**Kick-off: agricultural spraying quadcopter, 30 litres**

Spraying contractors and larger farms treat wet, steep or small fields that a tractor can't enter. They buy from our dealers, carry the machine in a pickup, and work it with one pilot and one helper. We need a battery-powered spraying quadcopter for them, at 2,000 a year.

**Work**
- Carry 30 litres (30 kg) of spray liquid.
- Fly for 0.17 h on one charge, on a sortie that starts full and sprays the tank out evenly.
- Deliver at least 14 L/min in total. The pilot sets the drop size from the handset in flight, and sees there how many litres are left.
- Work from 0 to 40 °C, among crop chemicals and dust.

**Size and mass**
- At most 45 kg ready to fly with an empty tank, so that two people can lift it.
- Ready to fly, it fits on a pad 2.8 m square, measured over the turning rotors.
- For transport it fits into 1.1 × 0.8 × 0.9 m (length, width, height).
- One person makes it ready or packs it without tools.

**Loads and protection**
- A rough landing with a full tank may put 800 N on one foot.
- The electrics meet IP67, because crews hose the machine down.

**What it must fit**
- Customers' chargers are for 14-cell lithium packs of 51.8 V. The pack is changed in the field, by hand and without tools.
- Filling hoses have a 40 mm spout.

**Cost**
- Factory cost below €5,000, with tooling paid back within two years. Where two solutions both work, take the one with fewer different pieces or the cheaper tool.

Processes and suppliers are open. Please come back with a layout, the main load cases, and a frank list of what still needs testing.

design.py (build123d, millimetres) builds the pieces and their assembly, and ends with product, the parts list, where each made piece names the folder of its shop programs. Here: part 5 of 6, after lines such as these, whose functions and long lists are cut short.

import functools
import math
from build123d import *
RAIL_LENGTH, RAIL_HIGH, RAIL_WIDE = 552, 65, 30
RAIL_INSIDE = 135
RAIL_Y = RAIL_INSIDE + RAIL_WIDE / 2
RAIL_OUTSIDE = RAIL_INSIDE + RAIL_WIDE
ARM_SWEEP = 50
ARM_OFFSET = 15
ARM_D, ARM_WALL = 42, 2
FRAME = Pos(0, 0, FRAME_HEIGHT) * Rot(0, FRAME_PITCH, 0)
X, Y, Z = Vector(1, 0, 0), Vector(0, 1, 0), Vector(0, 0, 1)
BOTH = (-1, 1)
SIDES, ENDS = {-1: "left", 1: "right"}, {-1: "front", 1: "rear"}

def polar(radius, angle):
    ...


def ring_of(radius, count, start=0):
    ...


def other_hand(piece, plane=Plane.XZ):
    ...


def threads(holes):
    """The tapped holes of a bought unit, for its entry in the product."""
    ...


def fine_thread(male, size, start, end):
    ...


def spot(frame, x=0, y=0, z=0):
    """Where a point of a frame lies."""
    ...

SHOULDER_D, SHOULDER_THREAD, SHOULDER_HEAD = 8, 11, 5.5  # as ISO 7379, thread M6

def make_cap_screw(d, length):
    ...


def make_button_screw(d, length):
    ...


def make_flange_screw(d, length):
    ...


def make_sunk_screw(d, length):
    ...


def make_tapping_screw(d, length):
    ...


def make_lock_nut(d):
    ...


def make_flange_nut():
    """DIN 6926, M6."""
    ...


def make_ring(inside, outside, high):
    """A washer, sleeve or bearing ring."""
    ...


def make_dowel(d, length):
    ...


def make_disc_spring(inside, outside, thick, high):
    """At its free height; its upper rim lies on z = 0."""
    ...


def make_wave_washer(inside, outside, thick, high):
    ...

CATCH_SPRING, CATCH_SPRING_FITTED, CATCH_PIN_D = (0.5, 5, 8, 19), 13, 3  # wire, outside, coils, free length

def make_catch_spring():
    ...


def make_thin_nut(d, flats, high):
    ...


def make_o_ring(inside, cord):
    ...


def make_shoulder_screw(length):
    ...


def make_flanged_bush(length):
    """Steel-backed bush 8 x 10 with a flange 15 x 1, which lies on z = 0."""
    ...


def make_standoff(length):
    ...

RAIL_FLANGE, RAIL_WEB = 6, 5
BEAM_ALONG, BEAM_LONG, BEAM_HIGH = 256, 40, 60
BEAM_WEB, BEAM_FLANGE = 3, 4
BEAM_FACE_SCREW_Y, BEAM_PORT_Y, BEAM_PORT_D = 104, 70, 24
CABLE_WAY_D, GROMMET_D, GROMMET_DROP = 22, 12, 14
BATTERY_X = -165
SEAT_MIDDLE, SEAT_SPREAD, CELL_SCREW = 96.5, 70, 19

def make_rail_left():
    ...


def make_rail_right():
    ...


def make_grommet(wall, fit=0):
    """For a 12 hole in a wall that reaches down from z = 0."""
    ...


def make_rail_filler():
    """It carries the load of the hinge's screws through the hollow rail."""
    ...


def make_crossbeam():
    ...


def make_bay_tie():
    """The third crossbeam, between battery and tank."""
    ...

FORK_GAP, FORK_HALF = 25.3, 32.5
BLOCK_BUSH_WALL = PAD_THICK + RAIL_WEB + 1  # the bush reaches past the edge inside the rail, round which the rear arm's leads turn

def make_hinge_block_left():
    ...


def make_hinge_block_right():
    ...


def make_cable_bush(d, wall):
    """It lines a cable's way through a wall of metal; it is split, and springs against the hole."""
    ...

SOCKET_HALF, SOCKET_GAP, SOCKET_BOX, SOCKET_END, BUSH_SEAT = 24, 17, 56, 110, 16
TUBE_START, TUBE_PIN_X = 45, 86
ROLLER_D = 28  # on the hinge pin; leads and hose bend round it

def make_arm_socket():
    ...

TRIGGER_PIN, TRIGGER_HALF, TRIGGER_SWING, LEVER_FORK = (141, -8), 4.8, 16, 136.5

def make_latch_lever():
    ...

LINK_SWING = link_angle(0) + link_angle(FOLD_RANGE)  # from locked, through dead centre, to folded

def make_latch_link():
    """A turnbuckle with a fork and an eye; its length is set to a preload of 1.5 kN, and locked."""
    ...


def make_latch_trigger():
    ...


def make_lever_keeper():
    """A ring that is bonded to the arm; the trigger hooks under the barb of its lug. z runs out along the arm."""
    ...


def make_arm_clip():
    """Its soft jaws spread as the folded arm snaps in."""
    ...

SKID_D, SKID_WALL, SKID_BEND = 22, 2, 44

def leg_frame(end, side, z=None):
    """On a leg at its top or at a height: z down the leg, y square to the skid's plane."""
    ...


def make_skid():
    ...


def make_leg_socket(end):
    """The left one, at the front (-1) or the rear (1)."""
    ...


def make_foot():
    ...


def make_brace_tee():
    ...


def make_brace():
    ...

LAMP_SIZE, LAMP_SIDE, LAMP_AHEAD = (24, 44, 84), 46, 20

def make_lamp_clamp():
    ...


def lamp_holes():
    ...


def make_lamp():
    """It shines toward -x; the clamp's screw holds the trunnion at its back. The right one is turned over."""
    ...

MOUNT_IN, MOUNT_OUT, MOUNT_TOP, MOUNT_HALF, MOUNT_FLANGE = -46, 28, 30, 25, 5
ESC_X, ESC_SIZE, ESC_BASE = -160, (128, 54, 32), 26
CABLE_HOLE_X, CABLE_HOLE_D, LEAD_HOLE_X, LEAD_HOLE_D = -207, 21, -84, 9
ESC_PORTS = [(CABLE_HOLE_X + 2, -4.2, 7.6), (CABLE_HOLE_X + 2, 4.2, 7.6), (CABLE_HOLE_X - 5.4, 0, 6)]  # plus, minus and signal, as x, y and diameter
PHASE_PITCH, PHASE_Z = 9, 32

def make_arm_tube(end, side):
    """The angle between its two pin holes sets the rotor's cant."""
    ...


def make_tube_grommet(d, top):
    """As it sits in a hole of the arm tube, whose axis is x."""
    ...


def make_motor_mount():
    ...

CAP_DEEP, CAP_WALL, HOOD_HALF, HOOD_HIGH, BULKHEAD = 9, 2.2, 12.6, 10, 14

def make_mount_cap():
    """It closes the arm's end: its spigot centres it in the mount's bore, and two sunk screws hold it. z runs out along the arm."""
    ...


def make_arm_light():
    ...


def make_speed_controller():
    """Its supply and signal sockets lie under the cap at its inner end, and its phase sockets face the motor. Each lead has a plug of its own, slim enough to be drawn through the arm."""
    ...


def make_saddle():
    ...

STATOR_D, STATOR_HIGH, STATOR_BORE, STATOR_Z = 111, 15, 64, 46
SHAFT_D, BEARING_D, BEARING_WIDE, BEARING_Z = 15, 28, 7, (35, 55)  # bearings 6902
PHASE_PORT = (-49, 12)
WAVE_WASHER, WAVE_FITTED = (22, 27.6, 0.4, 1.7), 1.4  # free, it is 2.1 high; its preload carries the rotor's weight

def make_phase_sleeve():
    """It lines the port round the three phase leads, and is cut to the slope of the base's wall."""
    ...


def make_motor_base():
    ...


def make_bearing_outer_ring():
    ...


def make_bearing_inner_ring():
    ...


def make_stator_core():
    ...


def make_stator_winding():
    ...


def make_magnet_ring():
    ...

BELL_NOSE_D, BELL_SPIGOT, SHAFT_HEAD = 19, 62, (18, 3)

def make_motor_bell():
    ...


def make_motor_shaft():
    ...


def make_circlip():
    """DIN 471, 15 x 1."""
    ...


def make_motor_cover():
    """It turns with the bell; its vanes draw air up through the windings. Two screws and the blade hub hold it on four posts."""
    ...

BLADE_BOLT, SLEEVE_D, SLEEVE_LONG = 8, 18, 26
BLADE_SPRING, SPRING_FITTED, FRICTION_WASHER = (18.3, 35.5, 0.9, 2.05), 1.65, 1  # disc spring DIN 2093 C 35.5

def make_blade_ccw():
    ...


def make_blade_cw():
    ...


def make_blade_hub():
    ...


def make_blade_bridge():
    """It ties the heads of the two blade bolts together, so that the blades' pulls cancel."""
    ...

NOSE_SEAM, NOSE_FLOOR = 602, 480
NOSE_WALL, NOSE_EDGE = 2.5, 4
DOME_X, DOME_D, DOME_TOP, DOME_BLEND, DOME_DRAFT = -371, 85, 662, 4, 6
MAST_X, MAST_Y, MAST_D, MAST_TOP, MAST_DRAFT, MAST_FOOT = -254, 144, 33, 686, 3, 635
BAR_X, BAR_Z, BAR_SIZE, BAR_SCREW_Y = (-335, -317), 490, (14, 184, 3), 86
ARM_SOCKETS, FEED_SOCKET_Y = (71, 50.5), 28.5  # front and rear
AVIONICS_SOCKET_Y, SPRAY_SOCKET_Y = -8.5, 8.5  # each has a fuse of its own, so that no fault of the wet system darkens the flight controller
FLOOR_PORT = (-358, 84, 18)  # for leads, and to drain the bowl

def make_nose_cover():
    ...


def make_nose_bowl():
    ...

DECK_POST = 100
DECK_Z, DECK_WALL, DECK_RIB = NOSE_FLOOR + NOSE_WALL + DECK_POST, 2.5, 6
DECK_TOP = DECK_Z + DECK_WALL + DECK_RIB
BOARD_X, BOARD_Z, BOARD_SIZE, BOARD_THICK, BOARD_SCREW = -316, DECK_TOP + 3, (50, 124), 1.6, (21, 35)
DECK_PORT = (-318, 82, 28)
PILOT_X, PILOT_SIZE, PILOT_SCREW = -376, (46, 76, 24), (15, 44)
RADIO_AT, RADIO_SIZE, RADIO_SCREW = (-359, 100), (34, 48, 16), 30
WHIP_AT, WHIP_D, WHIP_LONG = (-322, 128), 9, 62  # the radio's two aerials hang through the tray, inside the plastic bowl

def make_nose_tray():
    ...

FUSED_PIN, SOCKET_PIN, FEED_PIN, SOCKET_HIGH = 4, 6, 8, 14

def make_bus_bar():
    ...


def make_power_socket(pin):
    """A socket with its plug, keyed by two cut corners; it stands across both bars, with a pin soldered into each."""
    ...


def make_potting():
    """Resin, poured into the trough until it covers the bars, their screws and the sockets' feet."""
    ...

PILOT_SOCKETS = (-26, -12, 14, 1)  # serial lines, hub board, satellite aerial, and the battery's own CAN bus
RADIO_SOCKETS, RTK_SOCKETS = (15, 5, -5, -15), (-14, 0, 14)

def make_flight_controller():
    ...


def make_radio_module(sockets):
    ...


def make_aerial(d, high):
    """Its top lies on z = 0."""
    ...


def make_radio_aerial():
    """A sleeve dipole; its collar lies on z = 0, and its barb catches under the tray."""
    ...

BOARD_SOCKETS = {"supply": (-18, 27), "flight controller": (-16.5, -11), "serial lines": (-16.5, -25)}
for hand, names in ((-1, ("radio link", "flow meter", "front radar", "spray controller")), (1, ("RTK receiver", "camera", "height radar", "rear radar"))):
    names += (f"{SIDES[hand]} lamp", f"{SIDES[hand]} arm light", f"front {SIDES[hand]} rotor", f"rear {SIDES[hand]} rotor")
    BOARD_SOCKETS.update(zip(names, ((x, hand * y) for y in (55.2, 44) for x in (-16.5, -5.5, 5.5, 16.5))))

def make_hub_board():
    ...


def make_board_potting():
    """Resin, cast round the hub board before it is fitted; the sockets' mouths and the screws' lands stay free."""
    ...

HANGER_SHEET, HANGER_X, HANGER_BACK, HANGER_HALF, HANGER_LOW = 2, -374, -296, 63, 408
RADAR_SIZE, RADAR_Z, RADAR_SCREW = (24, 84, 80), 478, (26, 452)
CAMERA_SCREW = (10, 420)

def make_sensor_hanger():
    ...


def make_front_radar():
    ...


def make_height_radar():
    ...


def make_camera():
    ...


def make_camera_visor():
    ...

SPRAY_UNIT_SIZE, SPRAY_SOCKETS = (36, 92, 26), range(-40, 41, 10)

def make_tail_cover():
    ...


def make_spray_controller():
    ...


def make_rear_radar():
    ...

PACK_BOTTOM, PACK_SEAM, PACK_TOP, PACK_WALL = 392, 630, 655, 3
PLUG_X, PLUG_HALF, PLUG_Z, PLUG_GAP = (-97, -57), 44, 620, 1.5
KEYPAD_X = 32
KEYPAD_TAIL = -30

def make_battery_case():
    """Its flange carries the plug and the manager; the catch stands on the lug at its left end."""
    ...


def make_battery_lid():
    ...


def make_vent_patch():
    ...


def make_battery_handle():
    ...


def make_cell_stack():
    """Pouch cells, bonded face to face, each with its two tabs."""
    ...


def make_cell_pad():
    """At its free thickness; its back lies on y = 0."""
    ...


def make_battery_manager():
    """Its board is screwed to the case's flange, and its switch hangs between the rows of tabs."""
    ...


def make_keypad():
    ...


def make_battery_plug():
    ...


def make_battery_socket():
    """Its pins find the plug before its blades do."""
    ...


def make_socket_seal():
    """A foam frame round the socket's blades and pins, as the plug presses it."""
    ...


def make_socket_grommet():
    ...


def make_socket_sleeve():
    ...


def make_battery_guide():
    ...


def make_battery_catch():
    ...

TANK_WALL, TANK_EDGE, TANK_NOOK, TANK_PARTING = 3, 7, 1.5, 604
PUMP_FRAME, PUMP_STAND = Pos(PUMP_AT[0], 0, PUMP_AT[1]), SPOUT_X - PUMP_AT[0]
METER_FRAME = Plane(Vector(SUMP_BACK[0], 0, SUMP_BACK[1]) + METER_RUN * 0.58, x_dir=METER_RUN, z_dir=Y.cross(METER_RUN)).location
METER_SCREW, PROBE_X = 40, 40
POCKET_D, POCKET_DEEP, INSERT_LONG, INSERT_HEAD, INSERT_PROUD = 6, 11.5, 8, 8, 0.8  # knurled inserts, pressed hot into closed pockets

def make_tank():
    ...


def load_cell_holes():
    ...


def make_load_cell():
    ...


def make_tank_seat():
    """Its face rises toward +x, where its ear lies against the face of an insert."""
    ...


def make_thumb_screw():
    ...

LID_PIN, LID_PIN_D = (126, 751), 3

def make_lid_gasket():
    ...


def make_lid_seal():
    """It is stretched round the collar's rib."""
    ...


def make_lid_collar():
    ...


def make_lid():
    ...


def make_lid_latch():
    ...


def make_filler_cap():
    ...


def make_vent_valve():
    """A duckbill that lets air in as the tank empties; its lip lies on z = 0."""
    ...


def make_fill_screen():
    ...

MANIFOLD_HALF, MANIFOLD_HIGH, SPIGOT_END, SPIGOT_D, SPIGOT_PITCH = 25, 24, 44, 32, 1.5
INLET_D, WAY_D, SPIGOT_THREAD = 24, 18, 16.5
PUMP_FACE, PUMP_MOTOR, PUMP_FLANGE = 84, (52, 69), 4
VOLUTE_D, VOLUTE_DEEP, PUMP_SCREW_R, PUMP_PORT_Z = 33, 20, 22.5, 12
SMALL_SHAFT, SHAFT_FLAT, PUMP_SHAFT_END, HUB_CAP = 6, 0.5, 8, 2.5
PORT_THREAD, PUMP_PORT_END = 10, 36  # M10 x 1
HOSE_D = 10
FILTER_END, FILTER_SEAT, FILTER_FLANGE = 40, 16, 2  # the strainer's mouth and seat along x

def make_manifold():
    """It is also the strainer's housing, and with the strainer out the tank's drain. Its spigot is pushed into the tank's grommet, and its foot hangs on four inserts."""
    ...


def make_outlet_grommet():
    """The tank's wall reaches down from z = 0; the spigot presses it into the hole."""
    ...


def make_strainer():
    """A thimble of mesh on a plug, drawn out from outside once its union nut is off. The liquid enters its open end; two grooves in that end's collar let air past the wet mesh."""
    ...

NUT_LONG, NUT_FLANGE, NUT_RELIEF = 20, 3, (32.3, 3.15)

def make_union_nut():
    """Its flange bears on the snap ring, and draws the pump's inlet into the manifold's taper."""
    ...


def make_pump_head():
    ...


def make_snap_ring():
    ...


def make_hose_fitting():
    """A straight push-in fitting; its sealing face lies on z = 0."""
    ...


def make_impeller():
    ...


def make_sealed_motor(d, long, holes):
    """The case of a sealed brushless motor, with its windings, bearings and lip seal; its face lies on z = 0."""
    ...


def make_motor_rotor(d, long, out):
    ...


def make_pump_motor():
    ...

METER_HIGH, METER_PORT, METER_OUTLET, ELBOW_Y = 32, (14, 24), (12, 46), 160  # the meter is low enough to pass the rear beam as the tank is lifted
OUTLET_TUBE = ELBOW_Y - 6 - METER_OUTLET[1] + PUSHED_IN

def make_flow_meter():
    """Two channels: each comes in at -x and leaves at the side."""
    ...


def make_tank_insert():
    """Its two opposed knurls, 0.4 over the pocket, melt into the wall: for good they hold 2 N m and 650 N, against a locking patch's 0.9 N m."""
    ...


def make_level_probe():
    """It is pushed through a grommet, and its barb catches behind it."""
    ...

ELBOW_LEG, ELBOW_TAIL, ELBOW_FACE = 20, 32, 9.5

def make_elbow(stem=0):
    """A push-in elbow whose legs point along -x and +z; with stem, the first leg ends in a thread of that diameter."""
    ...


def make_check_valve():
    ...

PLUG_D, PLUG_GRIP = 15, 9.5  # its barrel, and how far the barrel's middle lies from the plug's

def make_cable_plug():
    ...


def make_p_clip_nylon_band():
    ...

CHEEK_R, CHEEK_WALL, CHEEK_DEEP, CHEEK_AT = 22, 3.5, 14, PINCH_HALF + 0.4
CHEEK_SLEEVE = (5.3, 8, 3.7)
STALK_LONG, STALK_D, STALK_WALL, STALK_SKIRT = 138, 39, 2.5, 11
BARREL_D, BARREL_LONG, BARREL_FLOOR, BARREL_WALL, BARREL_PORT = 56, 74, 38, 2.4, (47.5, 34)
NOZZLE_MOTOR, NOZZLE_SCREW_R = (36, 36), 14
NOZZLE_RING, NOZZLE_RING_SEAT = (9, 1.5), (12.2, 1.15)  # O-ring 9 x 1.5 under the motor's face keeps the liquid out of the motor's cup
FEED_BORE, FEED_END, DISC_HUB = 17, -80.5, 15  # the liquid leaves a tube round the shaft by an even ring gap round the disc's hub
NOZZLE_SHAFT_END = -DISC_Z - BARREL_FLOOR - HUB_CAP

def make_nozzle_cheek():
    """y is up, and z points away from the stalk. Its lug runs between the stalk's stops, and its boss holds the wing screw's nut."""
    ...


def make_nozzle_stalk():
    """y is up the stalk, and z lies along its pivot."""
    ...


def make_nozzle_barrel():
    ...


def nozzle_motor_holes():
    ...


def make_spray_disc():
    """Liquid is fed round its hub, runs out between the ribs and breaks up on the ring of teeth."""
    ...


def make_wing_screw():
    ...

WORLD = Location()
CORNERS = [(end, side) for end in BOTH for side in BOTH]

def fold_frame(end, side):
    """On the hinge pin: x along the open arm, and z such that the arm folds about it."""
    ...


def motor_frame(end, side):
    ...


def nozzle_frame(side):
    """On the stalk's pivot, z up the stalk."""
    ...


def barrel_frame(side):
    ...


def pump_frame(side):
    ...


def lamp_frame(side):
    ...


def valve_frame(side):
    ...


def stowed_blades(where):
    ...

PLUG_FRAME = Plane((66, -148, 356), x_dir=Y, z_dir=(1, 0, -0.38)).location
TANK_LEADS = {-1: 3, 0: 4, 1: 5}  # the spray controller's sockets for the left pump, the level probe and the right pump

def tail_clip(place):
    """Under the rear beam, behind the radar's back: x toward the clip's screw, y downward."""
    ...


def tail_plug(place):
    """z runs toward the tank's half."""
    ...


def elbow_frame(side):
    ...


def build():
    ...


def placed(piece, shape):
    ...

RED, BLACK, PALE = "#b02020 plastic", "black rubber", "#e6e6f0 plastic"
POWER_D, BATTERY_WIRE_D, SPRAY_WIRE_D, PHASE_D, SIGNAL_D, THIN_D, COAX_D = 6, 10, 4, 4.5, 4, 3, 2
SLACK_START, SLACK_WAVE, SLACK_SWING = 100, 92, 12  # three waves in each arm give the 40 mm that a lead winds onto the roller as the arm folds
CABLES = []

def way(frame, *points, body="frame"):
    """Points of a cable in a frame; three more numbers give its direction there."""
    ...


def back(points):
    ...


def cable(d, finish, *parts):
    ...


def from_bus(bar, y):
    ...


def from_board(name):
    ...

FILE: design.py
def under_tray(name):
    """From a socket of the hub board, over the board's end and down through the tray."""
    x, y = BOARD_SOCKETS[name]
    side = math.copysign(1, y)
    port_x, port_y = DECK_PORT[0] + x / 3 - 2, side * (DECK_PORT[1] + (55 - abs(y)) / 3)
    over = ((BOARD_X + x + port_x) / 2, (y + port_y) / 2, BOARD_Z + 12 + abs(port_y - y) / 2)
    return from_board(name) + way(WORLD, over, (port_x, port_y, BOARD_Z + 12, 0, 0, -1), (port_x, port_y, DECK_TOP, 0, 0, -1))


def under_nose(name, u, v):
    side = math.copysign(1, BOARD_SOCKETS[name][1])
    return under_tray(name) + way(Pos(FLOOR_PORT[0] + u, side * (FLOOR_PORT[1] + v), NOSE_FLOOR), (0, 0, 25, 0, 0, -1), (0, 0, 0, 0, 0, -1))


def through_beam(end, side, u, w):
    """In at a crossbeam's port and along it to the rail; u is measured toward the frame's middle, w upward."""
    return way(FRAME, (end * (BEAM_ALONG + 26), side * (BEAM_PORT_Y - u), w, -end, 0, 0), (end * (BEAM_ALONG - u), side * (BEAM_PORT_Y + 26), w, 0, side, 0), (end * (BEAM_ALONG - u), side * (RAIL_INSIDE - 1), w, 0, side, 0))


def along_rail(side, u, w, out):
    """From the front beam to the rear, and there out to the hinge (1) or into the rear beam (-1)."""
    x = BEAM_ALONG - u - 19
    return way(FRAME, (-x, side * (RAIL_Y + 3), w, 1, 0, 0), (x, side * (RAIL_Y - 3 * out), w, 1, 0, 0), *[(BEAM_ALONG - u, side * (RAIL_Y + 16), w, 0, side, 0)] * (out > 0))


def in_arm(end, side, *points):
    """Points along an arm, as distance from the pin, offset from the tube's axis toward the fold, and height."""
    return way(fold_frame(end, side), *((x, v - ARM_OFFSET, end * side * w, *more) for x, v, w, *more in points), body=f"{ENDS[end]} {SIDES[side]} arm")


def over_hinge(end, side, u, w, high, layer, crossing=True):
    """Out of the rail at u and w, round the roller and past the socket's cross pin at a height, and in waves along the tube, in a layer of its own."""
    start = way(FRAME, (end * (BEAM_ALONG - u), side * (RAIL_OUTSIDE + 2), w, 0, side, 0)) if crossing else []
    r, v = ROLLER_D / 2 + 4, -4 if abs(high) < 8 else 3
    roller = way(fold_frame(end, side), (0, -r, end * side * high, 1, 0.1, 0)) + in_arm(end, side, (4, ARM_OFFSET - r, high, 1, 0, 0))
    waves = [(SLACK_START + (k + 0.5) * SLACK_WAVE / 2, -SLACK_SWING * (-1) ** k, layer, 1, 0, 0) for k in range(6)]
    return start + roller + in_arm(end, side, (TUBE_START + 20, v, high, 1, 0, 0), (TUBE_PIN_X, v, high, 1, 0, 0), *waves)


def to_tail(side, socket):
    """Out at the rear beam's port and up to a socket of the spray controller."""
    y = SPRAY_SOCKETS[socket]
    return way(FRAME, (BEAM_ALONG + 43, side * (BEAM_PORT_Y - 4), 15), (BEAM_ALONG + 42, (y + side * BEAM_PORT_Y) / 2, 34), (BEAM_ALONG + SPRAY_UNIT_SIZE[0] / 2 + 4, y, BEAM_HIGH / 2 + 12, -1, 0, 0))


def down_tail(place):
    """From a socket of the spray controller, down the beam's face beside the rear radar, and under the beam into a plug."""
    start, face = SPRAY_SOCKETS[TANK_LEADS[place]], BEAM_ALONG + BEAM_LONG / 2
    y = place * (RADAR_SIZE[1] / 2 + 8) if place else -RADAR_SIZE[1] / 2 - 3
    out = way(FRAME, (BEAM_ALONG + SPRAY_UNIT_SIZE[0] / 2 + 4, start, BEAM_HIGH / 2 + 12, 1, 0, 0), (face + 15, (2 * start + y) / 3, 35 if place else 28))
    down = way(FRAME, (face + 7, y, 10, 0, 0, -1), (face + 7, y, -24, 0, 0, -1), (face - 4, y + 4 * (place or 1), -38))
    return out + down + way(tail_plug(place), (0, 0, -23, 0, 0, 1), (0, 0, -1, 0, 0, 1))


def from_plug(place):
    return way(tail_plug(place), (0, 0, 1, 0, 0, 1), (0, 0, 23, 0, 0, 1)) + way(tail_clip(place), (0, 20, -(place or 1) * (PLUG_GRIP + 38), 0, 1, 0))


def wire_arm(end, side):
    where = f"{ENDS[end]} {SIDES[side]}"
    arm, motor, hand = f"{where} arm", motor_frame(end, side), end * side
    socket = side * ARM_SOCKETS[end > 0]
    leads = ((POWER_D, 0, 4.5, 3.5, 12, 9), (POWER_D, 1, 4.5, -3.5, 6, 2.5), (SIGNAL_D, None, 0, 8 if end < 0 else 0, -4.8, -3))
    for (d, bar, u, w, high, layer), (x, y, _) in zip(leads, ESC_PORTS):
        u *= end
        rise = way(WORLD, (BAR_X[bar] + 5 - 4 * bar, side * (BEAM_PORT_Y - u - 1), 543 + w)) if bar is not None else []
        start = under_tray(f"{where} rotor") if bar is None else from_bus(bar, socket) + rise
        trunk = through_beam(-1, side, u, w) + (along_rail(side, u, w, 1) if end > 0 else []) + over_hinge(end, side, u, w, high, layer, end < 0)
        cable(d, BLACK, start, trunk, way(motor, (x - 23, y, layer - 9, 1, 0, -0.1), (x, y, 20, 0, 0, 1), (x, y, ESC_BASE + 10, 0, 0, 1), body=arm))
    for x, y in ring_of(2.7, 3, 180):
        start = PHASE_PITCH * round(y / 2.7)
        cable(PHASE_D, BLACK, way(motor, (ESC_X + ESC_SIZE[0] / 2, start, PHASE_Z, 1, 0, 0), (-68, 2 * y, 24.5 - x / 3), (PHASE_PORT[0] + x, y, 35, 0.1, 0, 1), (PHASE_PORT[0] + x, y, STATOR_Z - 3, 0, 0, 1), body=arm))
    lead = through_beam(end, side, 0, -8) + over_hinge(end, side, 0, -8, -8.5 if end < 0 else -4.5, -6.7)
    past = (CABLE_HOLE_X, hand * 13, -4, 1, 0, 0)
    if end < 0:
        return cable(THIN_D, BLACK, under_tray(f"{SIDES[side]} arm light"), lead, way(motor, past, (MOUNT_OUT - 1, 0, 0, 1, 0, 0), body=arm))
    out = way(motor, past, (LEAD_HOLE_X - 40, hand * 11, 4), (LEAD_HOLE_X - 6, 0, -4), (LEAD_HOLE_X, 0, -18, 0.1, 0, -1), (LEAD_HOLE_X + 3, 0, -32), (-58, -18, -72), body=arm)
    stalk = way(nozzle_frame(side), (-12, -30, -CHEEK_R - 13), (0, -16, -CHEEK_R - 14, 0, 1, 0), (0, 0, -CHEEK_R - 30, 0, 0, -1), (0, 0, -STALK_LONG - BARREL_FLOOR + NOZZLE_MOTOR[1], 0, 0, -1), body=f"{SIDES[side]} nozzle")
    cable(THIN_D, BLACK, back(to_tail(side, 4 + 3 * side)), lead, out, stalk)


def wire_spraying(side):
    arm, nozzle, motor, (port_y, port_z) = f"rear {SIDES[side]} arm", f"{SIDES[side]} nozzle", motor_frame(1, side), METER_PORT
    cable(HOSE_D, PALE, way(pump_frame(side), (PUMP_PORT_END + 5, 0, PUMP_PORT_Z, 1, 0, 0), (PUMP_PORT_END + 20, 0, PUMP_PORT_Z, 1, 0, 0)), way(WORLD, (62, side * 47, 163), (125, side * 16, 165)), way(METER_FRAME, (-44, -side * port_y, port_z + INSERT_PROUD, 1, 0, 0), (-22, -side * port_y, port_z + INSERT_PROUD, 1, 0, 0)))
    rising = way(elbow_frame(side), (0, 0, 6, 0, 0, 1), (0, 0, ELBOW_LEG + 4, 0, 0, 1)) + way(WORLD, (222, side * 164, 330), (166, side * 180, 385))
    r, low, along = ROLLER_D / 2 + 10, -11.5, Vector(*polar(1, -ARM_SWEEP))
    behind = Vector(*polar(r, 270 - ARM_SWEEP), side * low)  # it runs in along the rail, and behind the roller
    rising += way(fold_frame(1, side), (*(behind - along * 68), *along), (*behind, *along), (0, -r, side * low, 1, 0, 0))
    inside = in_arm(1, side, (4, ARM_OFFSET - r, low, 1, 0.05, 0), (TUBE_START - 4, 0, low + 1, 1, 0.1, 0), (TUBE_PIN_X + 14, 0, low - 2, 1, 0, 0), (SLACK_START + 3 * SLACK_WAVE, 0, low - 2, 1, 0, 0))
    cable(HOSE_D, PALE, rising, inside, way(motor, (CABLE_HOLE_X + 30, 0, -11, 1, 0, 0), (LEAD_HOLE_X, 0, 6), (MOUNT_IN, 0, 0, 1, 0, 0), (MOUNT_OUT + 10, 0, 0, 1, 0, 0), body=arm))
    x = MOUNT_OUT + CAP_DEEP + ELBOW_FACE
    down = way(motor, (x, 0, -6, 0, 0, -1), (x, 0, -ELBOW_LEG - 4, 0, 0, -1), body=arm) + way(valve_frame(side), (0, 0, 22, 0, 0, -1), (0, 0, -22, 0, 0, -1), body=nozzle)
    cable(HOSE_D, PALE, down, way(barrel_frame(side) * Pos(BARREL_PORT[1] + ELBOW_FACE, 0, -BARREL_PORT[0]), (0, 0, ELBOW_LEG + 2, 0, 0, -1), (0, 0, 6, 0, 0, -1), body=nozzle))
    cable(5, BLACK, down_tail(side))
    cable(5, BLACK, from_plug(side), way(WORLD, (238, side * 78, 340), (226, side * 74, 276), (174, side * 104, 236), (96, side * 115, 209)), way(pump_frame(side), (60, 0, -42), (PUMP_MOTOR[0] / 2, 0, -44, -1, 0, 0)))
    for k in BOTH:
        x, top = SEAT_MIDDLE + k * SEAT_SPREAD, RAIL_HIGH / 2
        loop = way(FRAME, (x, side * (RAIL_Y - 13), top + 7, 0, -side, 0), (x, side * (RAIL_INSIDE - 9), top - 3.5, 0, 0, -1), (x, side * (RAIL_INSIDE + 1), top - GROMMET_DROP, 0, side, 0), (x + 15, side * (RAIL_Y + 3 + 2 * k), top - 16, 1, 0, 0))
        cable(THIN_D, BLACK, loop, way(FRAME, (BEAM_ALONG - 26, side * (RAIL_Y + 1), 6, 1, 0, 0)), back(through_beam(1, side, 5, 3 + 2 * k)), to_tail(side, 4 + 4 * side))


def wire_nose():
    socket_x = BATTERY_X + PLUG_X[0]
    for bar, finish in enumerate((RED, BLACK)):
        for side in BOTH:
            y = side * (9 + 16 * bar)
            cable(BATTERY_WIRE_D, finish, way(WORLD, (socket_x, y, 612, -1, 0, -0.35), (socket_x - 22, y, 582, -0.1, 0, -1), ((socket_x - 22 + BAR_X[bar]) / 2, y, 545)), back(from_bus(bar, side * FEED_SOCKET_Y)))
            cable(BATTERY_WIRE_D, finish, way(Pos(BATTERY_X, y, 0), (-42, 0, PACK_SEAM + 1, -1, 0, 0.7), (PLUG_X[1], 0, 641, -1, 0, 0.6), body="battery"))
        cable(THIN_D, finish, from_bus(bar, AVIONICS_SOCKET_Y), way(WORLD, (-338 - 4 * bar, -3, 523), (-344 - 4 * bar, 36, 545), (-330, 68, 558), (-326, 87, 573)), back(under_tray("supply")))
        w = SPRAY_WIRE_D * bar - 6
        rear = through_beam(-1, 1, 4.5, w) + along_rail(1, 4.5, w, -1) + back(through_beam(1, 1, 0, w))
        cable(SPRAY_WIRE_D, finish, from_bus(bar, SPRAY_SOCKET_Y), way(WORLD, (-338 - 4 * bar, 26, 540), (BAR_X[bar] + 5, 58, 548)), rear, to_tail(1, 6))
    cable(THIN_D, BLACK, way(Pos(BATTERY_X, 0, 0), (KEYPAD_X, KEYPAD_TAIL, PACK_SEAM + 2, 0, 0, 1), (KEYPAD_X, KEYPAD_TAIL, PACK_TOP - 8, 0, 0, 1), (KEYPAD_X, KEYPAD_TAIL, PACK_TOP, 0, 0, 1), body="battery"))
    for side, name, ending in ((-1, "spray controller", to_tail(-1, 2)), (1, "rear radar", way(FRAME, (BEAM_ALONG + 38, BEAM_PORT_Y - 12, -8), (BEAM_ALONG + 34, RADAR_SIZE[1] / 2, -8, 0, -1, 0)))):
        cable(THIN_D, BLACK, under_tray(name), through_beam(-1, side, 5, 6.5), along_rail(side, 5, 6.5, -1), back(through_beam(1, side, -4, 4)), ending)
    pilot = Pos(PILOT_X + PILOT_SIZE[0] / 2 + 4, 0, DECK_TOP + PILOT_SIZE[2] / 2 + 2)
    for y, name in zip(PILOT_SOCKETS, ("serial lines", "flight controller")):
        cable(SIGNAL_D, BLACK, way(pilot, (0, y, 0, 1, 0, 0), (10, y, 14, 0, 0, 1), (22, y, 26, 1, 0, 0)), back(from_board(name)))
    cable(THIN_D, BLACK, way(Pos(BATTERY_X, 0, 0), (-38, 0, PACK_SEAM + 2, -1, 0, 0.9), (PLUG_X[1], 0, 641, -1, 0, 0), body="battery"))
    over_board = way(WORLD, (socket_x, 0, 614, -1, 0, 0), (BOARD_X + 22, 0, BOARD_Z + 22), (BOARD_X, 0, BOARD_Z + 24, -1, 0, 0))
    cable(THIN_D, BLACK, over_board, way(pilot, (16, PILOT_SOCKETS[3], 9), (0, PILOT_SOCKETS[3], 0, -1, 0, 0)))
    cable(THIN_D, BLACK, way(pilot, (0, PILOT_SOCKETS[2], 0, 1, 0, 0), (13, PILOT_SOCKETS[2], 12, 0, 0, 1), (0, 8, 22, -1, 0, 0)), way(WORLD, (DOME_X, 0, DOME_TOP - NOSE_WALL - 21, 0, 0, 1)))
    radio, rtk = (Pos(RADIO_AT[0] + RADIO_SIZE[0] / 2 + 4, k * RADIO_AT[1], DECK_TOP + RADIO_SIZE[2] / 2 + 1) for k in BOTH)
    for side, name, unit, y in ((-1, "radio link", radio, RADIO_SOCKETS[0]), (1, "RTK receiver", rtk, RTK_SOCKETS[0])):
        cable(THIN_D, BLACK, way(unit, (0, y, 0, 1, 0, 0), (13, side * -17, 15), (9, side * -33, 27)), back(from_board(name)))
        mast = way(WORLD, (MAST_X - 28, side * (MAST_Y - 8), 606), (MAST_X, side * MAST_Y, 622, 0, 0, 1), (MAST_X, side * MAST_Y, MAST_TOP - NOSE_WALL - 51, 0, 0, 1))
        across = way(WORLD, (-300, 100, 622), (-292, 50, 640), (-292, -50, 640), (-304, -112, 620)) if side < 0 else []
        cable(COAX_D, BLACK, way(rtk, (0, RTK_SOCKETS[1 + (side > 0)], 0, 1, 0, 0)), across, mast)
        whip = way(Pos(WHIP_AT[0], side * WHIP_AT[1], DECK_Z + DECK_WALL), (6, -side * 8, 28, -0.5, side, 0), (0, 0, 16, 0, 0, -1), (0, 0, 6, 0, 0, -1))
        across = way(WORLD, (-306, -96, 614), (-286, -50, 636), (-286, 50, 636), (-300, 104, 618)) if side > 0 else way(radio, (20, -11, 7))
        cable(COAX_D, BLACK, way(radio, (0, RADIO_SOCKETS[2 + (side < 0)], 0, 1, 0, 0)), across, whip)
        leg = [point for z in (400, 310) for point in way(leg_frame(-1, side, z), (0, -side * (SKID_D + THIN_D) / 2, 0, 0, 0, 1))]
        cable(THIN_D, BLACK, under_nose(f"{SIDES[side]} lamp", 0, 5), way(WORLD, (-335, side * 100, 448), (-280, side * 128, 440)), leg, way(lamp_frame(side), (8, 0, 34), (-LAMP_AHEAD + 7, 0, 18, -1, 0, 0), (-LAMP_AHEAD, 0, 18, -1, 0, 0)))
    down = way(WORLD, (DECK_PORT[0] + 3, -DECK_PORT[1] - 9, DECK_TOP - 4, 0, 0, -1), (FLOOR_PORT[0] + 2, -FLOOR_PORT[1] + 6, NOSE_FLOOR + 25, 0, 0, -1), (FLOOR_PORT[0] + 2, -FLOOR_PORT[1] + 6, NOSE_FLOOR, 0, 0, -1))
    cable(THIN_D, BLACK, way(radio, (0, RADIO_SOCKETS[1], 0, 1, 0, 0), (10, 6, 0, 1, 0, 0)), down, way(WORLD, (-374, -64, 432), (HANGER_X - 12, -15, CAMERA_SCREW[1], 0, 1, 0)))
    cable(THIN_D, BLACK, under_nose("front radar", -4, -2), way(WORLD, (-372, -70, 458), (HANGER_X - 8, -RADAR_SIZE[1] / 2, 454, 0, 1, 0)))
    cable(THIN_D, BLACK, under_nose("height radar", 4, -2), way(WORLD, (-346, 70, 460), (-340, 44.3, 456, 0, -1, 0)))
    cable(THIN_D, BLACK, under_nose("camera", -4, -2), way(WORLD, (-374, 64, 432), (HANGER_X - 12, 15, CAMERA_SCREW[1], 0, -1, 0)))
    beside_tank = way(WORLD, (-318, -118, 436), (-205, -148, 406), (-132, -148, 412), (-33, -148, 394))
    cable(5, BLACK, under_nose("flow meter", 3, -2), beside_tank, way(PLUG_FRAME, (0, 0, -32, 0, 0, 1), (0, 0, -1, 0, 0, 1)))
    cable(5, BLACK, way(PLUG_FRAME, (0, 0, 1, 0, 0, 1), (0, 0, 32, 0, 0, 1)), way(WORLD, (196, -140, 313), (226, -100, 300)), way(METER_FRAME, (52, 44, 22), (22, 20, 18, -1, 0, 0)))
    cable(THIN_D, BLACK, down_tail(0))
    cable(THIN_D, BLACK, from_plug(0), way(WORLD, (244, 20, 320), (238, 3, 266)), way(METER_FRAME, (PROBE_X, 0, 12, 0, 0, -1)))


def cables():
    for corner in CORNERS:
        wire_arm(*corner)
    for side in BOTH:
        wire_spraying(side)
    wire_nose()
    return CABLES


def flows():
    """From the sump through each pump, and through each nozzle to its disc."""
    port, out = BARREL_PORT
    pumps = [{"of": "water", "bar": 2, "in": spot(PUMP_FRAME, PUMP_STAND + 6), "out": spot(pump_frame(side), PUMP_PORT_END + 14, 0, PUMP_PORT_Z), "bore": 6} for side in BOTH]
    return pumps + [{"of": "water", "bar": 0, "in": spot(barrel_frame(side), out + ELBOW_FACE, 0, 12 - port), "out": spot(barrel_frame(side), (SMALL_SHAFT + FEED_BORE) / 4, 0, 2 - BARREL_LONG), "bore": 5} for side in BOTH]


def show():
    places = {f"{ENDS[end]} {SIDES[side]}": end * side for end, side in CORNERS}
    spraying = {f"{SIDES[side]} {unit}": 2160 for side in BOTH for unit in ("pump", "spray disc")}
    folded = {blade: angle for where in places for blade, angle in stowed_blades(where).items()}
    return [
        {"move": {**{f"{where} rotor": -hand * 1080 for where, hand in places.items()}, **spraying}, "seconds": 3, "steady": True},
        {"move": {**folded, **{f"{where} trigger": TRIGGER_SWING for where in places}}, "seconds": 1},
        *[{"move": {f"{ENDS[end]} {SIDES[side]} link": -LINK_SWING for side in BOTH}, "seconds": 1.2} for end in (1, -1)],
    ]


def shoulder_thread(length):
    return [{"male": True, "d": 6, "pitch": 1, "from": [0, 0, -length], "to": [0, 0, -length - SHOULDER_THREAD]}]


if __name__ == "__main__":
    build()
    assembly = Compound(children=[
        *placed("Rail left", make_rail_left()),  # Rail left
        *placed("Rail right", make_rail_right()),  # Rail right
        *placed("Rail filler", make_rail_filler()),  # Rail filler
        *placed("Crossbeam", make_crossbeam()),  # Crossbeam
        *placed("Bay tie", make_bay_tie()),  # Bay tie
        *placed("Hinge block left", make_hinge_block_left()),  # Hinge block left
        *placed("Hinge block right", make_hinge_block_right()),  # Hinge block right
        *placed("Arm socket", make_arm_socket()),  # Arm socket
        *placed("Latch lever", make_latch_lever()),  # Latch lever
        *placed("Latch trigger", make_latch_trigger()),  # Latch trigger
        *placed("Catch spring", make_catch_spring()),  # Catch spring
        *placed("Lever keeper", make_lever_keeper()),  # Lever keeper
        *placed("Arm clip", make_arm_clip()),  # Arm clip
        *placed("Skid", make_skid()),  # Skid
        *placed("Leg socket front left", make_leg_socket(-1)),  # Leg socket front left
        *placed("Leg socket front right", other_hand(make_leg_socket(-1))),  # Leg socket front right
        *placed("Leg socket rear left", make_leg_socket(1)),  # Leg socket rear left
        *placed("Leg socket rear right", other_hand(make_leg_socket(1))),  # Leg socket rear right
        *placed("Foot", make_foot()),  # Foot
        *placed("Brace tee", make_brace_tee()),  # Brace tee
        *placed("Brace", make_brace()),  # Brace
        *placed("Lamp clamp", make_lamp_clamp()),  # Lamp clamp
        *placed("Motor mount", make_motor_mount()),  # Motor mount
        *placed("Mount cap", make_mount_cap()),  # Mount cap
        *placed("Saddle", make_saddle()),  # Saddle
        *placed("Motor base", make_motor_base()),  # Motor base
        *placed("Motor bell", make_motor_bell()),  # Motor bell
        *placed("Motor shaft", make_motor_shaft()),  # Motor shaft
        *placed("Motor cover", make_motor_cover()),  # Motor cover
        *placed("Blade hub", make_blade_hub()),  # Blade hub
        *placed("Blade bridge", make_blade_bridge()),  # Blade bridge
        *placed("Blade clockwise", make_blade_cw()),  # Blade clockwise
        *placed("Blade anticlockwise", make_blade_ccw()),  # Blade anticlockwise
        *placed("Nose cover", make_nose_cover()),  # Nose cover
        *placed("Nose bowl", make_nose_bowl()),  # Nose bowl
        *placed("Nose tray", make_nose_tray()),  # Nose tray
        *placed("Tail cover", make_tail_cover()),  # Tail cover
        *placed("Bus bar", make_bus_bar()),  # Bus bar
        *placed("Hub board", make_hub_board()),  # Hub board
        *placed("Sensor hanger", make_sensor_hanger()),  # Sensor hanger
        *placed("Battery case", make_battery_case()),  # Battery case
        *placed("Battery lid", make_battery_lid()),  # Battery lid
        *placed("Battery handle", make_battery_handle()),  # Battery handle
        *placed("Battery guide", make_battery_guide()),  # Battery guide
        *placed("Battery catch", make_battery_catch()),  # Battery catch
        *placed("Tank", make_tank()),  # Tank
        *placed("Tank seat", make_tank_seat()),  # Tank seat
        *placed("Lid gasket", make_lid_gasket()),  # Lid gasket
        *placed("Lid seal", make_lid_seal()),  # Lid seal
        *placed("Lid collar", make_lid_collar()),  # Lid collar
        *placed("Lid", make_lid()),  # Lid
        *placed("Lid latch", make_lid_latch()),  # Lid latch
        *placed("Filler cap", make_filler_cap()),  # Filler cap
        *placed("Pump manifold", make_manifold()),  # Pump manifold
        *placed("Union nut", make_union_nut()),  # Union nut
        *placed("Pump head", make_pump_head()),  # Pump head
        *placed("Impeller", make_impeller()),  # Impeller
        *placed("Nozzle cheek", make_nozzle_cheek()),  # Nozzle cheek
        *placed("Nozzle stalk", make_nozzle_stalk()),  # Nozzle stalk
        *placed("Nozzle barrel", make_nozzle_barrel()),  # Nozzle barrel
        *placed("Spray disc", make_spray_disc()),  # Spray disc
        *placed("Arm tube front left", make_arm_tube(-1, -1)),  # Arm tube front left
        *placed("Arm tube front right", make_arm_tube(-1, 1)),  # Arm tube front right
        *placed("Arm tube rear left", make_arm_tube(1, -1)),  # Arm tube rear left
        *placed("Arm tube rear right", make_arm_tube(1, 1)),  # Arm tube rear right
        *placed("Flange nut M6", make_flange_nut()),  # Flange nut M6
        *placed("Grommet", make_grommet(RAIL_WEB)),  # Grommet
        *placed("Arm grommet", make_tube_grommet(CABLE_HOLE_D, ESC_BASE)),  # Arm grommet
        *placed("Lead grommet", make_tube_grommet(LEAD_HOLE_D, ARM_D / 2 + 1.5)),  # Lead grommet
        *placed("Phase sleeve", make_phase_sleeve()),  # Phase sleeve
        *placed("Probe grommet", make_grommet(TANK_WALL, 0.4)),  # Probe grommet
        *placed("Block bush", make_cable_bush(CABLE_WAY_D, BLOCK_BUSH_WALL)),  # Block bush
        *placed("Rail bush", make_cable_bush(CABLE_WAY_D, RAIL_WEB)),  # Rail bush
        *placed("Beam bush", make_cable_bush(BEAM_PORT_D, BEAM_WEB)),  # Beam bush

        *placed("Hinge bush", make_flanged_bush(7.5)),  # Hinge bush
        *placed("Hinge pin", make_shoulder_screw(2 * FORK_HALF)),  # Hinge pin
        *placed("Hinge roller", make_ring(SHOULDER_D + 0.4, ROLLER_D, 2 * SOCKET_GAP)),  # Hinge roller
        *placed("Blade sleeve", make_ring(BLADE_BOLT + 0.1, SLEEVE_D, SLEEVE_LONG)),  # Blade sleeve
        *placed("Blade spring", make_disc_spring(*BLADE_SPRING)),  # Blade spring
        *placed("Friction washer", make_ring(SLEEVE_D + 0.3, 37, FRICTION_WASHER)),  # Friction washer
        *placed("Bulkhead nut", make_thin_nut(BULKHEAD, 19, 4)),  # Bulkhead nut
        *placed("Latch link", make_latch_link()),  # Latch link
        *placed("Stator core", make_stator_core()),  # Stator core
        *placed("Stator winding", make_stator_winding()),  # Stator winding
        *placed("Magnet ring", make_magnet_ring()),  # Magnet ring
        *placed("Circlip", make_circlip()),  # Circlip
        *placed("Bearing spacer", make_ring(SHAFT_D + 0.1, BELL_NOSE_D, BEARING_Z[1] - BEARING_Z[0] - BEARING_WIDE)),  # Bearing spacer
        *placed("Wave washer", make_wave_washer(*WAVE_WASHER)),  # Wave washer
        *placed("Cheek sleeve", make_ring(*CHEEK_SLEEVE)),  # Cheek sleeve
        *placed("Speed controller", make_speed_controller()),  # Speed controller
        *placed("Arm light", make_arm_light()),  # Arm light
        *placed("Lamp", make_lamp()),  # Lamp
        *placed("Load cell", make_load_cell()),  # Load cell
        *placed("Power socket", make_power_socket(SOCKET_PIN)),  # Power socket
        *placed("Feed socket", make_power_socket(FEED_PIN)),  # Feed socket
        *placed("Avionics socket", make_power_socket(FUSED_PIN)),  # Avionics socket
        *placed("Spray socket", make_power_socket(FUSED_PIN)),  # Spray socket
        *placed("Potting", make_potting()),  # Potting
        *placed("Board potting", make_board_potting()),  # Board potting
        *placed("Tray standoff", make_standoff(DECK_POST)),  # Tray standoff
        *placed("Flight controller", make_flight_controller()),  # Flight controller
        *placed("Radio link", make_radio_module(RADIO_SOCKETS)),  # Radio link
        *placed("RTK receiver", make_radio_module(RTK_SOCKETS)),  # RTK receiver
        *placed("Satellite aerial", make_aerial(62, 16)),  # Satellite aerial
        *placed("RTK aerial", make_aerial(26, 46)),  # RTK aerial
        *placed("Radio aerial", make_radio_aerial()),  # Radio aerial
        *placed("Front radar", make_front_radar()),  # Front radar
        *placed("Height radar", make_height_radar()),  # Height radar
        *placed("Rear radar", make_rear_radar()),  # Rear radar
        *placed("Camera", make_camera()),  # Camera
        *placed("Camera visor", make_camera_visor()),  # Camera visor
        *placed("Spray controller", make_spray_controller()),  # Spray controller
        *placed("Battery socket", make_battery_socket()),  # Battery socket
        *placed("Socket grommet", make_socket_grommet()),  # Socket grommet
        *placed("Socket sleeve", make_socket_sleeve()),  # Socket sleeve
        *placed("Socket seal", make_socket_seal()),  # Socket seal
        *placed("Battery plug", make_battery_plug()),  # Battery plug
        *placed("Cell stack", make_cell_stack()),  # Cell stack
        *placed("Cell pad", make_cell_pad()),  # Cell pad
        *placed("Battery manager", make_battery_manager()),  # Battery manager
        *placed("Battery keypad", make_keypad()),  # Battery keypad
        *placed("Vent patch", make_vent_patch()),  # Vent patch
        *placed("Strainer", make_strainer()),  # Strainer
        *placed("Outlet grommet", make_outlet_grommet()),  # Outlet grommet
        *placed("Vent valve", make_vent_valve()),  # Vent valve
        *placed("Snap ring", make_snap_ring()),  # Snap ring
        *placed("Hose fitting", make_hose_fitting()),  # Hose fitting
        *placed("Fill screen", make_fill_screen()),  # Fill screen
        *placed("Pump motor", make_pump_motor()),  # Pump motor
        *placed("Pump motor rotor", make_motor_rotor(*PUMP_MOTOR, PUMP_SHAFT_END)),  # Pump motor rotor
        *placed("Nozzle motor", make_sealed_motor(*NOZZLE_MOTOR, nozzle_motor_holes())),  # Nozzle motor
        *placed("Nozzle motor rotor", make_motor_rotor(*NOZZLE_MOTOR, NOZZLE_SHAFT_END)),  # Nozzle motor rotor
        *placed("Flow meter", make_flow_meter()),  # Flow meter
        *placed("Level probe", make_level_probe()),  # Level probe
        *placed("Tank insert", make_tank_insert()),  # Tank insert
        *placed("Outlet tube", make_ring(HOSE_D - 2, HOSE_D + 0.04, OUTLET_TUBE)),  # Outlet tube
        *placed("Hose elbow", make_elbow()),  # Hose elbow
        *placed("Arm elbow", make_elbow(BULKHEAD)),  # Arm elbow
        *placed("Nozzle elbow", make_elbow(PORT_THREAD)),  # Nozzle elbow
        *placed("Check valve", make_check_valve()),  # Check valve
        *placed("Cable plug", make_cable_plug()),  # Cable plug
        *placed("Plug clip", make_p_clip_nylon_band()),  # Plug clip
        *placed("Wing screw", make_wing_screw()),  # Wing screw
        *placed("Thumb screw", make_thumb_screw()),  # Thumb screw
        *placed("Pin 3x26", make_dowel(LID_PIN_D, 26)),  # Pin 3x26
        *placed("Pin 3x42", make_dowel(CATCH_PIN_D, 42)),  # Pin 3x42
        *placed("Pin 3x52", make_dowel(LID_PIN_D, 52)),  # Pin 3x52
        *placed("Pin 3x78", make_dowel(LID_PIN_D, 78)),  # Pin 3x78
        *placed("Bearing outer ring", make_bearing_outer_ring()),  # Bearing outer ring
        *placed("Bearing inner ring", make_bearing_inner_ring()),  # Bearing inner ring
        *placed("Inlet O-ring", make_o_ring(INLET_D, 2)),  # Inlet O-ring
        *placed("Pump O-ring", make_o_ring(34, 1.5)),  # Pump O-ring
        *placed("Nozzle O-ring", make_o_ring(*NOZZLE_RING)),  # Nozzle O-ring
        *placed("Button screw M3x8", make_button_screw(3, 8)),  # Button screw M3x8
        *placed("Button screw M4x6", make_button_screw(4, 6)),  # Button screw M4x6
        *placed("Button screw M4x8", make_button_screw(4, 8)),  # Button screw M4x8
        *placed("Button screw M4x10", make_button_screw(4, 10)),  # Button screw M4x10
        *placed("Button screw M4x12", make_button_screw(4, 12)),  # Button screw M4x12
        *placed("Button screw M4x16", make_button_screw(4, 16)),  # Button screw M4x16
        *placed("Button screw M4x35", make_button_screw(4, 35)),  # Button screw M4x35
        *placed("Button screw M4x40", make_button_screw(4, 40)),  # Button screw M4x40
        *placed("Button screw M5x8", make_button_screw(5, 8)),  # Button screw M5x8
        *placed("Button screw M5x12", make_button_screw(5, 12)),  # Button screw M5x12
        *placed("Dowel 3x10", make_dowel(3, 10)),  # Dowel 3x10
        *placed("Dowel 3x16", make_dowel(3, 16)),  # Dowel 3x16
        *placed("Dowel 5x10", make_dowel(5, 10)),  # Dowel 5x10
        *placed("Dowel 5x18", make_dowel(5, 18)),  # Dowel 5x18
        *placed("Dowel 5x26", make_dowel(5, 26)),  # Dowel 5x26
        *placed("Dowel 5x50", make_dowel(5, 50)),  # Dowel 5x50
        *placed("Dowel 8x12", make_dowel(8, 12)),  # Dowel 8x12
        *placed("Lock nut M4", make_lock_nut(4)),  # Lock nut M4
        *placed("Lock nut M5", make_lock_nut(5)),  # Lock nut M5
        *placed("Lock nut M6", make_lock_nut(6)),  # Lock nut M6
        *placed("Flange screw M4x10", make_flange_screw(4, 10)),  # Flange screw M4x10
        *placed("Washer M5", make_ring(5.3, 10, 1)),  # Washer M5
        *placed("Screw M3x8", make_cap_screw(3, 8)),  # Screw M3x8
        *placed("Screw M3x10", make_cap_screw(3, 10)),  # Screw M3x10
        *placed("Screw M4x10", make_cap_screw(4, 10)),  # Screw M4x10
        *placed("Screw M4x12", make_cap_screw(4, 12)),  # Screw M4x12
        *placed("Screw M4x16", make_cap_screw(4, 16)),  # Screw M4x16
        *placed("Screw M4x30", make_cap_screw(4, 30)),  # Screw M4x30
        *placed("Screw M4x35", make_cap_screw(4, 35)),  # Screw M4x35
        *placed("Screw M5x12", make_cap_screw(5, 12)),  # Screw M5x12
        *placed("Screw M5x14", make_cap_screw(5, 14)),  # Screw M5x14
        *placed("Screw M5x16", make_cap_screw(5, 16)),  # Screw M5x16
        *placed("Screw M5x18", make_cap_screw(5, 18)),  # Screw M5x18
        *placed("Screw M5x22", make_cap_screw(5, 22)),  # Screw M5x22
        *placed("Screw M5x35", make_cap_screw(5, 35)),  # Screw M5x35
        *placed("Screw M5x50", make_cap_screw(5, 50)),  # Screw M5x50
        *placed("Screw M6x14", make_cap_screw(6, 14)),  # Screw M6x14
        *placed("Screw M8x40", make_cap_screw(8, 40)),  # Screw M8x40
        *placed("Sunk screw M3x8", make_sunk_screw(3, 8)),  # Sunk screw M3x8
        *placed("Tapping screw 2.9x9.5", make_tapping_screw(2.9, 9.5)),  # Tapping screw 2.9x9.5
        *placed("Tapping screw 3.5x13", make_tapping_screw(3.5, 13)),  # Tapping screw 3.5x13
    ])

    product = {
        "name": "Agricultural spraying quadcopter, 30 L",
        "yearly": 2000,
        "pieces": {
            "Rail left": {"folder": "rail_left", "material": "aluminium 6063-T6", "finish": "black anodised"},
            "Rail right": {"folder": "rail_right", "material": "aluminium 6063-T6", "finish": "black anodised"},
            "Rail filler": {"folder": "rail_filler", "material": "aluminium A380", "finish": "#2b2b2e paint"},
            "Crossbeam": {"folder": "crossbeam", "material": "aluminium 6063-T6", "finish": "black anodised"},
            "Bay tie": {"folder": "bay_tie", "material": "aluminium 5052-H32", "finish": "black anodised"},
            "Hinge block left": {"folder": "hinge_block_left", "material": "aluminium A380", "finish": "#2b2b2e paint"},
            "Hinge block right": {"folder": "hinge_block_right", "material": "aluminium A380", "finish": "#2b2b2e paint"},
            "Arm socket": {"folder": "arm_socket", "material": "aluminium A380", "finish": "#2b2b2e paint"},
            "Latch lever": {"folder": "latch_lever", "material": "aluminium A380", "finish": "#2b2b2e paint"},
            "Latch trigger": {"folder": "latch_trigger", "material": "aluminium A380", "finish": "#2b2b2e paint"},
            "Catch spring": {"folder": "catch_spring", "material": "stainless steel 304", "finish": "stainless steel"},
            "Lever keeper": {"folder": "lever_keeper", "material": "PA6-GF30", "finish": "#1e1e20 plastic"},
            "Arm clip": {"folder": "arm_clip", "material": "TPE", "finish": "#1e1e20 plastic"},
            "Skid": {"folder": "skid", "material": "aluminium 6061-T6", "finish": "black anodised"},
            "Leg socket front left": {"folder": "leg_socket_front_left", "material": "aluminium A380", "finish": "#2b2b2e paint"},
            "Leg socket front right": {"folder": "leg_socket_front_right", "material": "aluminium A380", "finish": "#2b2b2e paint"},
            "Leg socket rear left": {"folder": "leg_socket_rear_left", "material": "aluminium A380", "finish": "#2b2b2e paint"},
            "Leg socket rear right": {"folder": "leg_socket_rear_right", "material": "aluminium A380", "finish": "#2b2b2e paint"},
            "Foot": {"folder": "foot", "material": "rubber EPDM", "finish": "black rubber"},
            "Brace tee": {"folder": "brace_tee", "material": "PA6-GF30", "finish": "#1e1e20 plastic"},
            "Brace": {"folder": "brace", "material": "aluminium 6063-T6", "finish": "black anodised"},
            "Lamp clamp": {"folder": "lamp_clamp", "material": "PA6-GF30", "finish": "#1e1e20 plastic"},
            "Motor mount": {"folder": "motor_mount", "material": "aluminium A380", "finish": "#2b2b2e paint"},
            "Mount cap": {"folder": "mount_cap", "material": "PA6-GF30", "finish": "#1e1e20 plastic"},
            "Saddle": {"folder": "saddle", "material": "PA6-GF30", "finish": "#1e1e20 plastic"},
            "Motor base": {"folder": "motor_base", "material": "aluminium A380", "finish": "#2b2b2e paint"},
            "Motor bell": {"folder": "motor_bell", "material": "aluminium A380", "finish": "#2b2b2e paint"},
            "Motor shaft": {"folder": "motor_shaft", "material": "stainless steel 303", "finish": "stainless steel"},
            "Motor cover": {"folder": "motor_cover", "material": "PA6-GF30", "finish": "#39393c plastic"},
            "Blade hub": {"folder": "blade_hub", "material": "aluminium A380", "finish": "#2b2b2e paint"},
            "Blade bridge": {"folder": "blade_bridge", "material": "aluminium 6061-T6", "finish": "black anodised"},
            "Blade clockwise": {"folder": "blade_cw", "material": "PA6-GF30", "finish": "#5c5c63 plastic"},
            "Blade anticlockwise": {"folder": "blade_ccw", "material": "PA6-GF30", "finish": "#5c5c63 plastic"},
            "Nose cover": {"folder": "nose_cover", "material": "ASA", "finish": "#24508f plastic"},
            "Nose bowl": {"folder": "nose_bowl", "material": "PC-ABS V0", "finish": "#24508f plastic"},
            "Nose tray": {"folder": "nose_tray", "material": "PA6-GF30 V0", "finish": "#1e1e20 plastic"},
            "Tail cover": {"folder": "tail_cover", "material": "ASA", "finish": "#24508f plastic"},
            "Bus bar": {"folder": "bus_bar", "material": "copper", "finish": "tin"},
            "Hub board": {"folder": "hub_board", "material": "FR4", "finish": "green"},
            "Sensor hanger": {"folder": "sensor_hanger", "material": "aluminium 5052-H32", "finish": "black anodised"},
            "Battery case": {"folder": "battery_case", "material": "PC-ABS V0", "finish": "#77757b plastic"},
            "Battery lid": {"folder": "battery_lid", "material": "PC-ABS V0", "finish": "#9a989e plastic"},
            "Battery handle": {"folder": "battery_handle", "material": "aluminium 6063-T6", "finish": "dark grey anodised"},
            "Battery guide": {"folder": "battery_guide", "material": "PA6-GF30", "finish": "#1e1e20 plastic"},
            "Battery catch": {"folder": "battery_catch", "material": "aluminium 6063-T6", "finish": "black anodised"},
            "Tank": {"folder": "tank", "material": "HDPE", "finish": "#e4e3ea plastic"},
            "Tank seat": {"folder": "tank_seat", "material": "PA6-GF30", "finish": "#1e1e20 plastic"},
            "Lid gasket": {"folder": "lid_gasket", "material": "foam", "finish": "black rubber"},
            "Lid seal": {"folder": "lid_seal", "material": "foam", "finish": "black rubber"},
            "Lid collar": {"folder": "lid_collar", "material": "PP", "finish": "#29292b plastic"},
            "Lid": {"folder": "lid", "material": "PP-GF30", "finish": "#29292b plastic"},
            "Lid latch": {"folder": "lid_latch", "material": "aluminium 6063-T6", "finish": "black anodised"},
            "Filler cap": {"folder": "filler_cap", "material": "rubber EPDM", "finish": "#e02830 plastic"},
            "Pump manifold": {"folder": "pump_manifold", "material": "PP-GF30", "finish": "#1e1e20 plastic", "threads": [{"male": True, "d": SPIGOT_D, "pitch": SPIGOT_PITCH, "from": way * (end - SPIGOT_THREAD), "to": way * end} for way, end in ((-Y, SPIGOT_END), (Y, SPIGOT_END), (-X, FILTER_END))]},
            "Union nut": {"folder": "union_nut", "material": "PP-GF30", "finish": "#1e1e20 plastic", "threads": [{"male": False, "d": SPIGOT_D, "pitch": SPIGOT_PITCH, "from": [0, 0, 0], "to": [0, 0, NUT_LONG - NUT_FLANGE - NUT_RELIEF[1]]}]},
            "Pump head": {"folder": "pump_head", "material": "PP-GF30", "finish": "#1e1e20 plastic"},
            "Impeller": {"folder": "impeller", "material": "PP-GF30", "finish": "#1e1e20 plastic"},
            "Nozzle cheek": {"folder": "nozzle_cheek", "material": "PA6-GF30", "finish": "#1e1e20 plastic"},
            "Nozzle stalk": {"folder": "nozzle_stalk", "material": "PA6-GF30", "finish": "#1e1e20 plastic"},
            "Nozzle barrel": {"folder": "nozzle_barrel", "material": "aluminium A380", "finish": "#2b2b2e paint"},
            "Spray disc": {"folder": "spray_disc", "material": "PP-GF30", "finish": "#1e1e20 plastic"},
            "Arm tube front left": {"bought": "carbon fibre tube 42 x 2, 590 long, drilled for the front left arm", "material": "carbon fibre", "finish": "#232326 plastic", "grams": 230},
            "Arm tube front right": {"bought": "carbon fibre tube 42 x 2, 590 long, drilled for the front right arm", "material": "carbon fibre", "finish": "#232326 plastic", "grams": 230},
            "Arm tube rear left": {"bought": "carbon fibre tube 42 x 2, 590 long, drilled for the rear left arm", "material": "carbon fibre", "finish": "#232326 plastic", "grams": 230},
            "Arm tube rear right": {"bought": "carbon fibre tube 42 x 2, 590 long, drilled for the rear right arm", "material": "carbon fibre", "finish": "#232326 plastic", "grams": 230},
            "Flange nut M6": {"bought": "flange lock nut DIN 6926 M6, class 10, zinc flake", "material": "alloy steel 42CrMo4", "finish": "zinc steel", "grams": 4, "threads": [{"male": False, "d": 6, "pitch": 1, "from": [0, 0, 0], "to": [0, 0, 9.1]}]},
            "Grommet": {"bought": "push-in grommet with tapered lip, 12 mm hole, bore 8, 5 mm panel", "material": "rubber EPDM", "finish": "black rubber", "grams": 1},
            "Arm grommet": {"bought": "push-in grommet with raised collar, 21 mm hole, 2 mm wall", "material": "rubber EPDM", "finish": "black rubber", "grams": 2.5},
            "Lead grommet": {"bought": "push-in grommet, 9 mm hole, 2 mm wall", "material": "rubber EPDM", "finish": "black rubber", "grams": 0.5},
            "Phase sleeve": {"bought": "silicone sleeving 10 x 1, mitred", "material": "silicone", "finish": "black rubber", "grams": 0.4},
            "Probe grommet": {"bought": "sealing grommet with tapered lip, 12 mm hole, bore 8, 3 mm panel", "material": "rubber EPDM", "finish": "black rubber", "grams": 1},
            "Block bush": {"bought": "split nylon cable bush for a 22 mm hole, 13 mm wall", "material": "PA6", "finish": "black plastic", "grams": 0.7},
            "Rail bush": {"bought": "split nylon cable bush for a 22 mm hole, 5 mm wall", "material": "PA6", "finish": "black plastic", "grams": 0.3},
            "Beam bush": {"bought": "split nylon cable bush for a 24 mm hole, 3 mm wall", "material": "PA6", "finish": "black plastic", "grams": 0.3},
            "Hinge bush": {"bought": "flanged composite plain bush 8 x 10 x 7.5, flange 15", "material": "steel, lined with bronze and PTFE", "finish": "tin", "grams": 2.3},
            "Hinge pin": {"bought": "shoulder screw 8 x 65, M6, class 12.9, hardened and ground, zinc flake", "material": "alloy steel 42CrMo4", "finish": "zinc steel", "grams": 33, "threads": shoulder_thread(2 * FORK_HALF)},
            "Hinge roller": {"bought": "nylon spacer roller 8.4 x 28 x 34", "material": "PA6", "finish": "black plastic", "grams": 22},
            "Blade sleeve": {"bought": "stainless spacer sleeve 8.1 x 18 x 26", "material": "stainless steel 303", "finish": "stainless steel", "grams": 42},
            "Blade spring": {"bought": "disc spring DIN 2093 C 35.5 x 18.3 x 0.9, stainless, black oxide", "material": "stainless spring steel 301", "finish": "blackened steel", "grams": 5.1, "flexible": True},
            "Friction washer": {"bought": "nylon washer 18.3 x 37 x 1", "material": "PA6", "finish": "black plastic", "grams": 0.9},
            "Bulkhead nut": {"bought": "thin bulkhead nut M14 x 1, 19 across flats", "material": "PA6", "finish": "#1e1e20 plastic", "grams": 0.7, "threads": fine_thread(False, BULKHEAD, [0, 0, 0], [0, 0, 4])},
            "Latch link": {"bought": "turnbuckle link M6, fork and eye, 60 between centres", "material": "stainless steel 304", "finish": "stainless steel", "grams": 42},
            "Stator core": {"bought": "frameless outrunner motor 11115, 95 KV, 52 V, 150 A peak, windings coated with resin", "material": "electrical steel M270-35A", "finish": "dark grey steel", "grams": 450},
            "Stator winding": {"bought": "frameless outrunner motor 11115, 95 KV, 52 V, 150 A peak, windings coated with resin", "material": "copper", "finish": "copper", "grams": 300},
            "Magnet ring": {"bought": "frameless outrunner motor 11115, 95 KV, 52 V, 150 A peak, windings coated with resin", "material": "steel with neodymium magnets", "finish": "blackened steel", "grams": 210},
            "Circlip": {"bought": "shaft circlip DIN 471 15 x 1, groove 14.3 x 1.1", "material": "spring steel", "finish": "blackened spring steel", "grams": 0.7},
            "Bearing spacer": {"bought": "ground spacer sleeve 15.1 x 19 x 13", "material": "stainless steel 303", "finish": "stainless steel", "grams": 11},
            "Wave washer": {"bought": "wave washer for a 28 mm bearing, 22 x 27.6 x 0.4, 2.1 high, stainless", "material": "stainless spring steel 301", "finish": "stainless steel", "grams": 0.7, "flexible": True},
            "Cheek sleeve": {"bought": "stainless compression sleeve 5.3 x 8 x 3.7", "material": "stainless steel 303", "finish": "stainless steel", "grams": 0.8},
            "Speed controller": {"bought": "potted speed controller 14S, 80 A, 150 A peak, PWM and CAN, with sealed bullet sockets and tube cradle", "material": "aluminium", "finish": "#303034 paint", "grams": 430},
            "Arm light": {"bought": "LED position light 12 V 1 W, panel thread M14 x 1", "material": "PC", "finish": "#55555a plastic", "grams": 5, "threads": fine_thread(True, BULKHEAD, [0, 0, 0], [0, 0, -10])},
            "Lamp": {"bought": "LED flood lamp 12 V 5 W, eight LEDs, IP67", "material": "aluminium", "finish": "#252528 paint", "grams": 130, "threads": threads(lamp_holes())},
            "Load cell": {"bought": "button load cell 50 kg with foot", "material": "aluminium", "finish": "black anodised", "grams": 35, "threads": threads(load_cell_holes())},
            "Power socket": {"bought": "sealed, keyed two-pole power socket with plug, 6 mm pins, 60 V 150 A", "material": "brass C360", "finish": "#d8b020 plastic", "grams": 14},
            "Feed socket": {"bought": "sealed, keyed two-pole power socket with plug, 8 mm pins, 60 V 200 A, 350 A peak", "material": "brass C360", "finish": "#d8b020 plastic", "grams": 26},
            "Avionics socket": {"bought": "sealed, keyed two-pole power socket with plug and 5 A 80 V fuse, 4 mm pins", "material": "brass C360", "finish": "#1e1e20 plastic", "grams": 10},
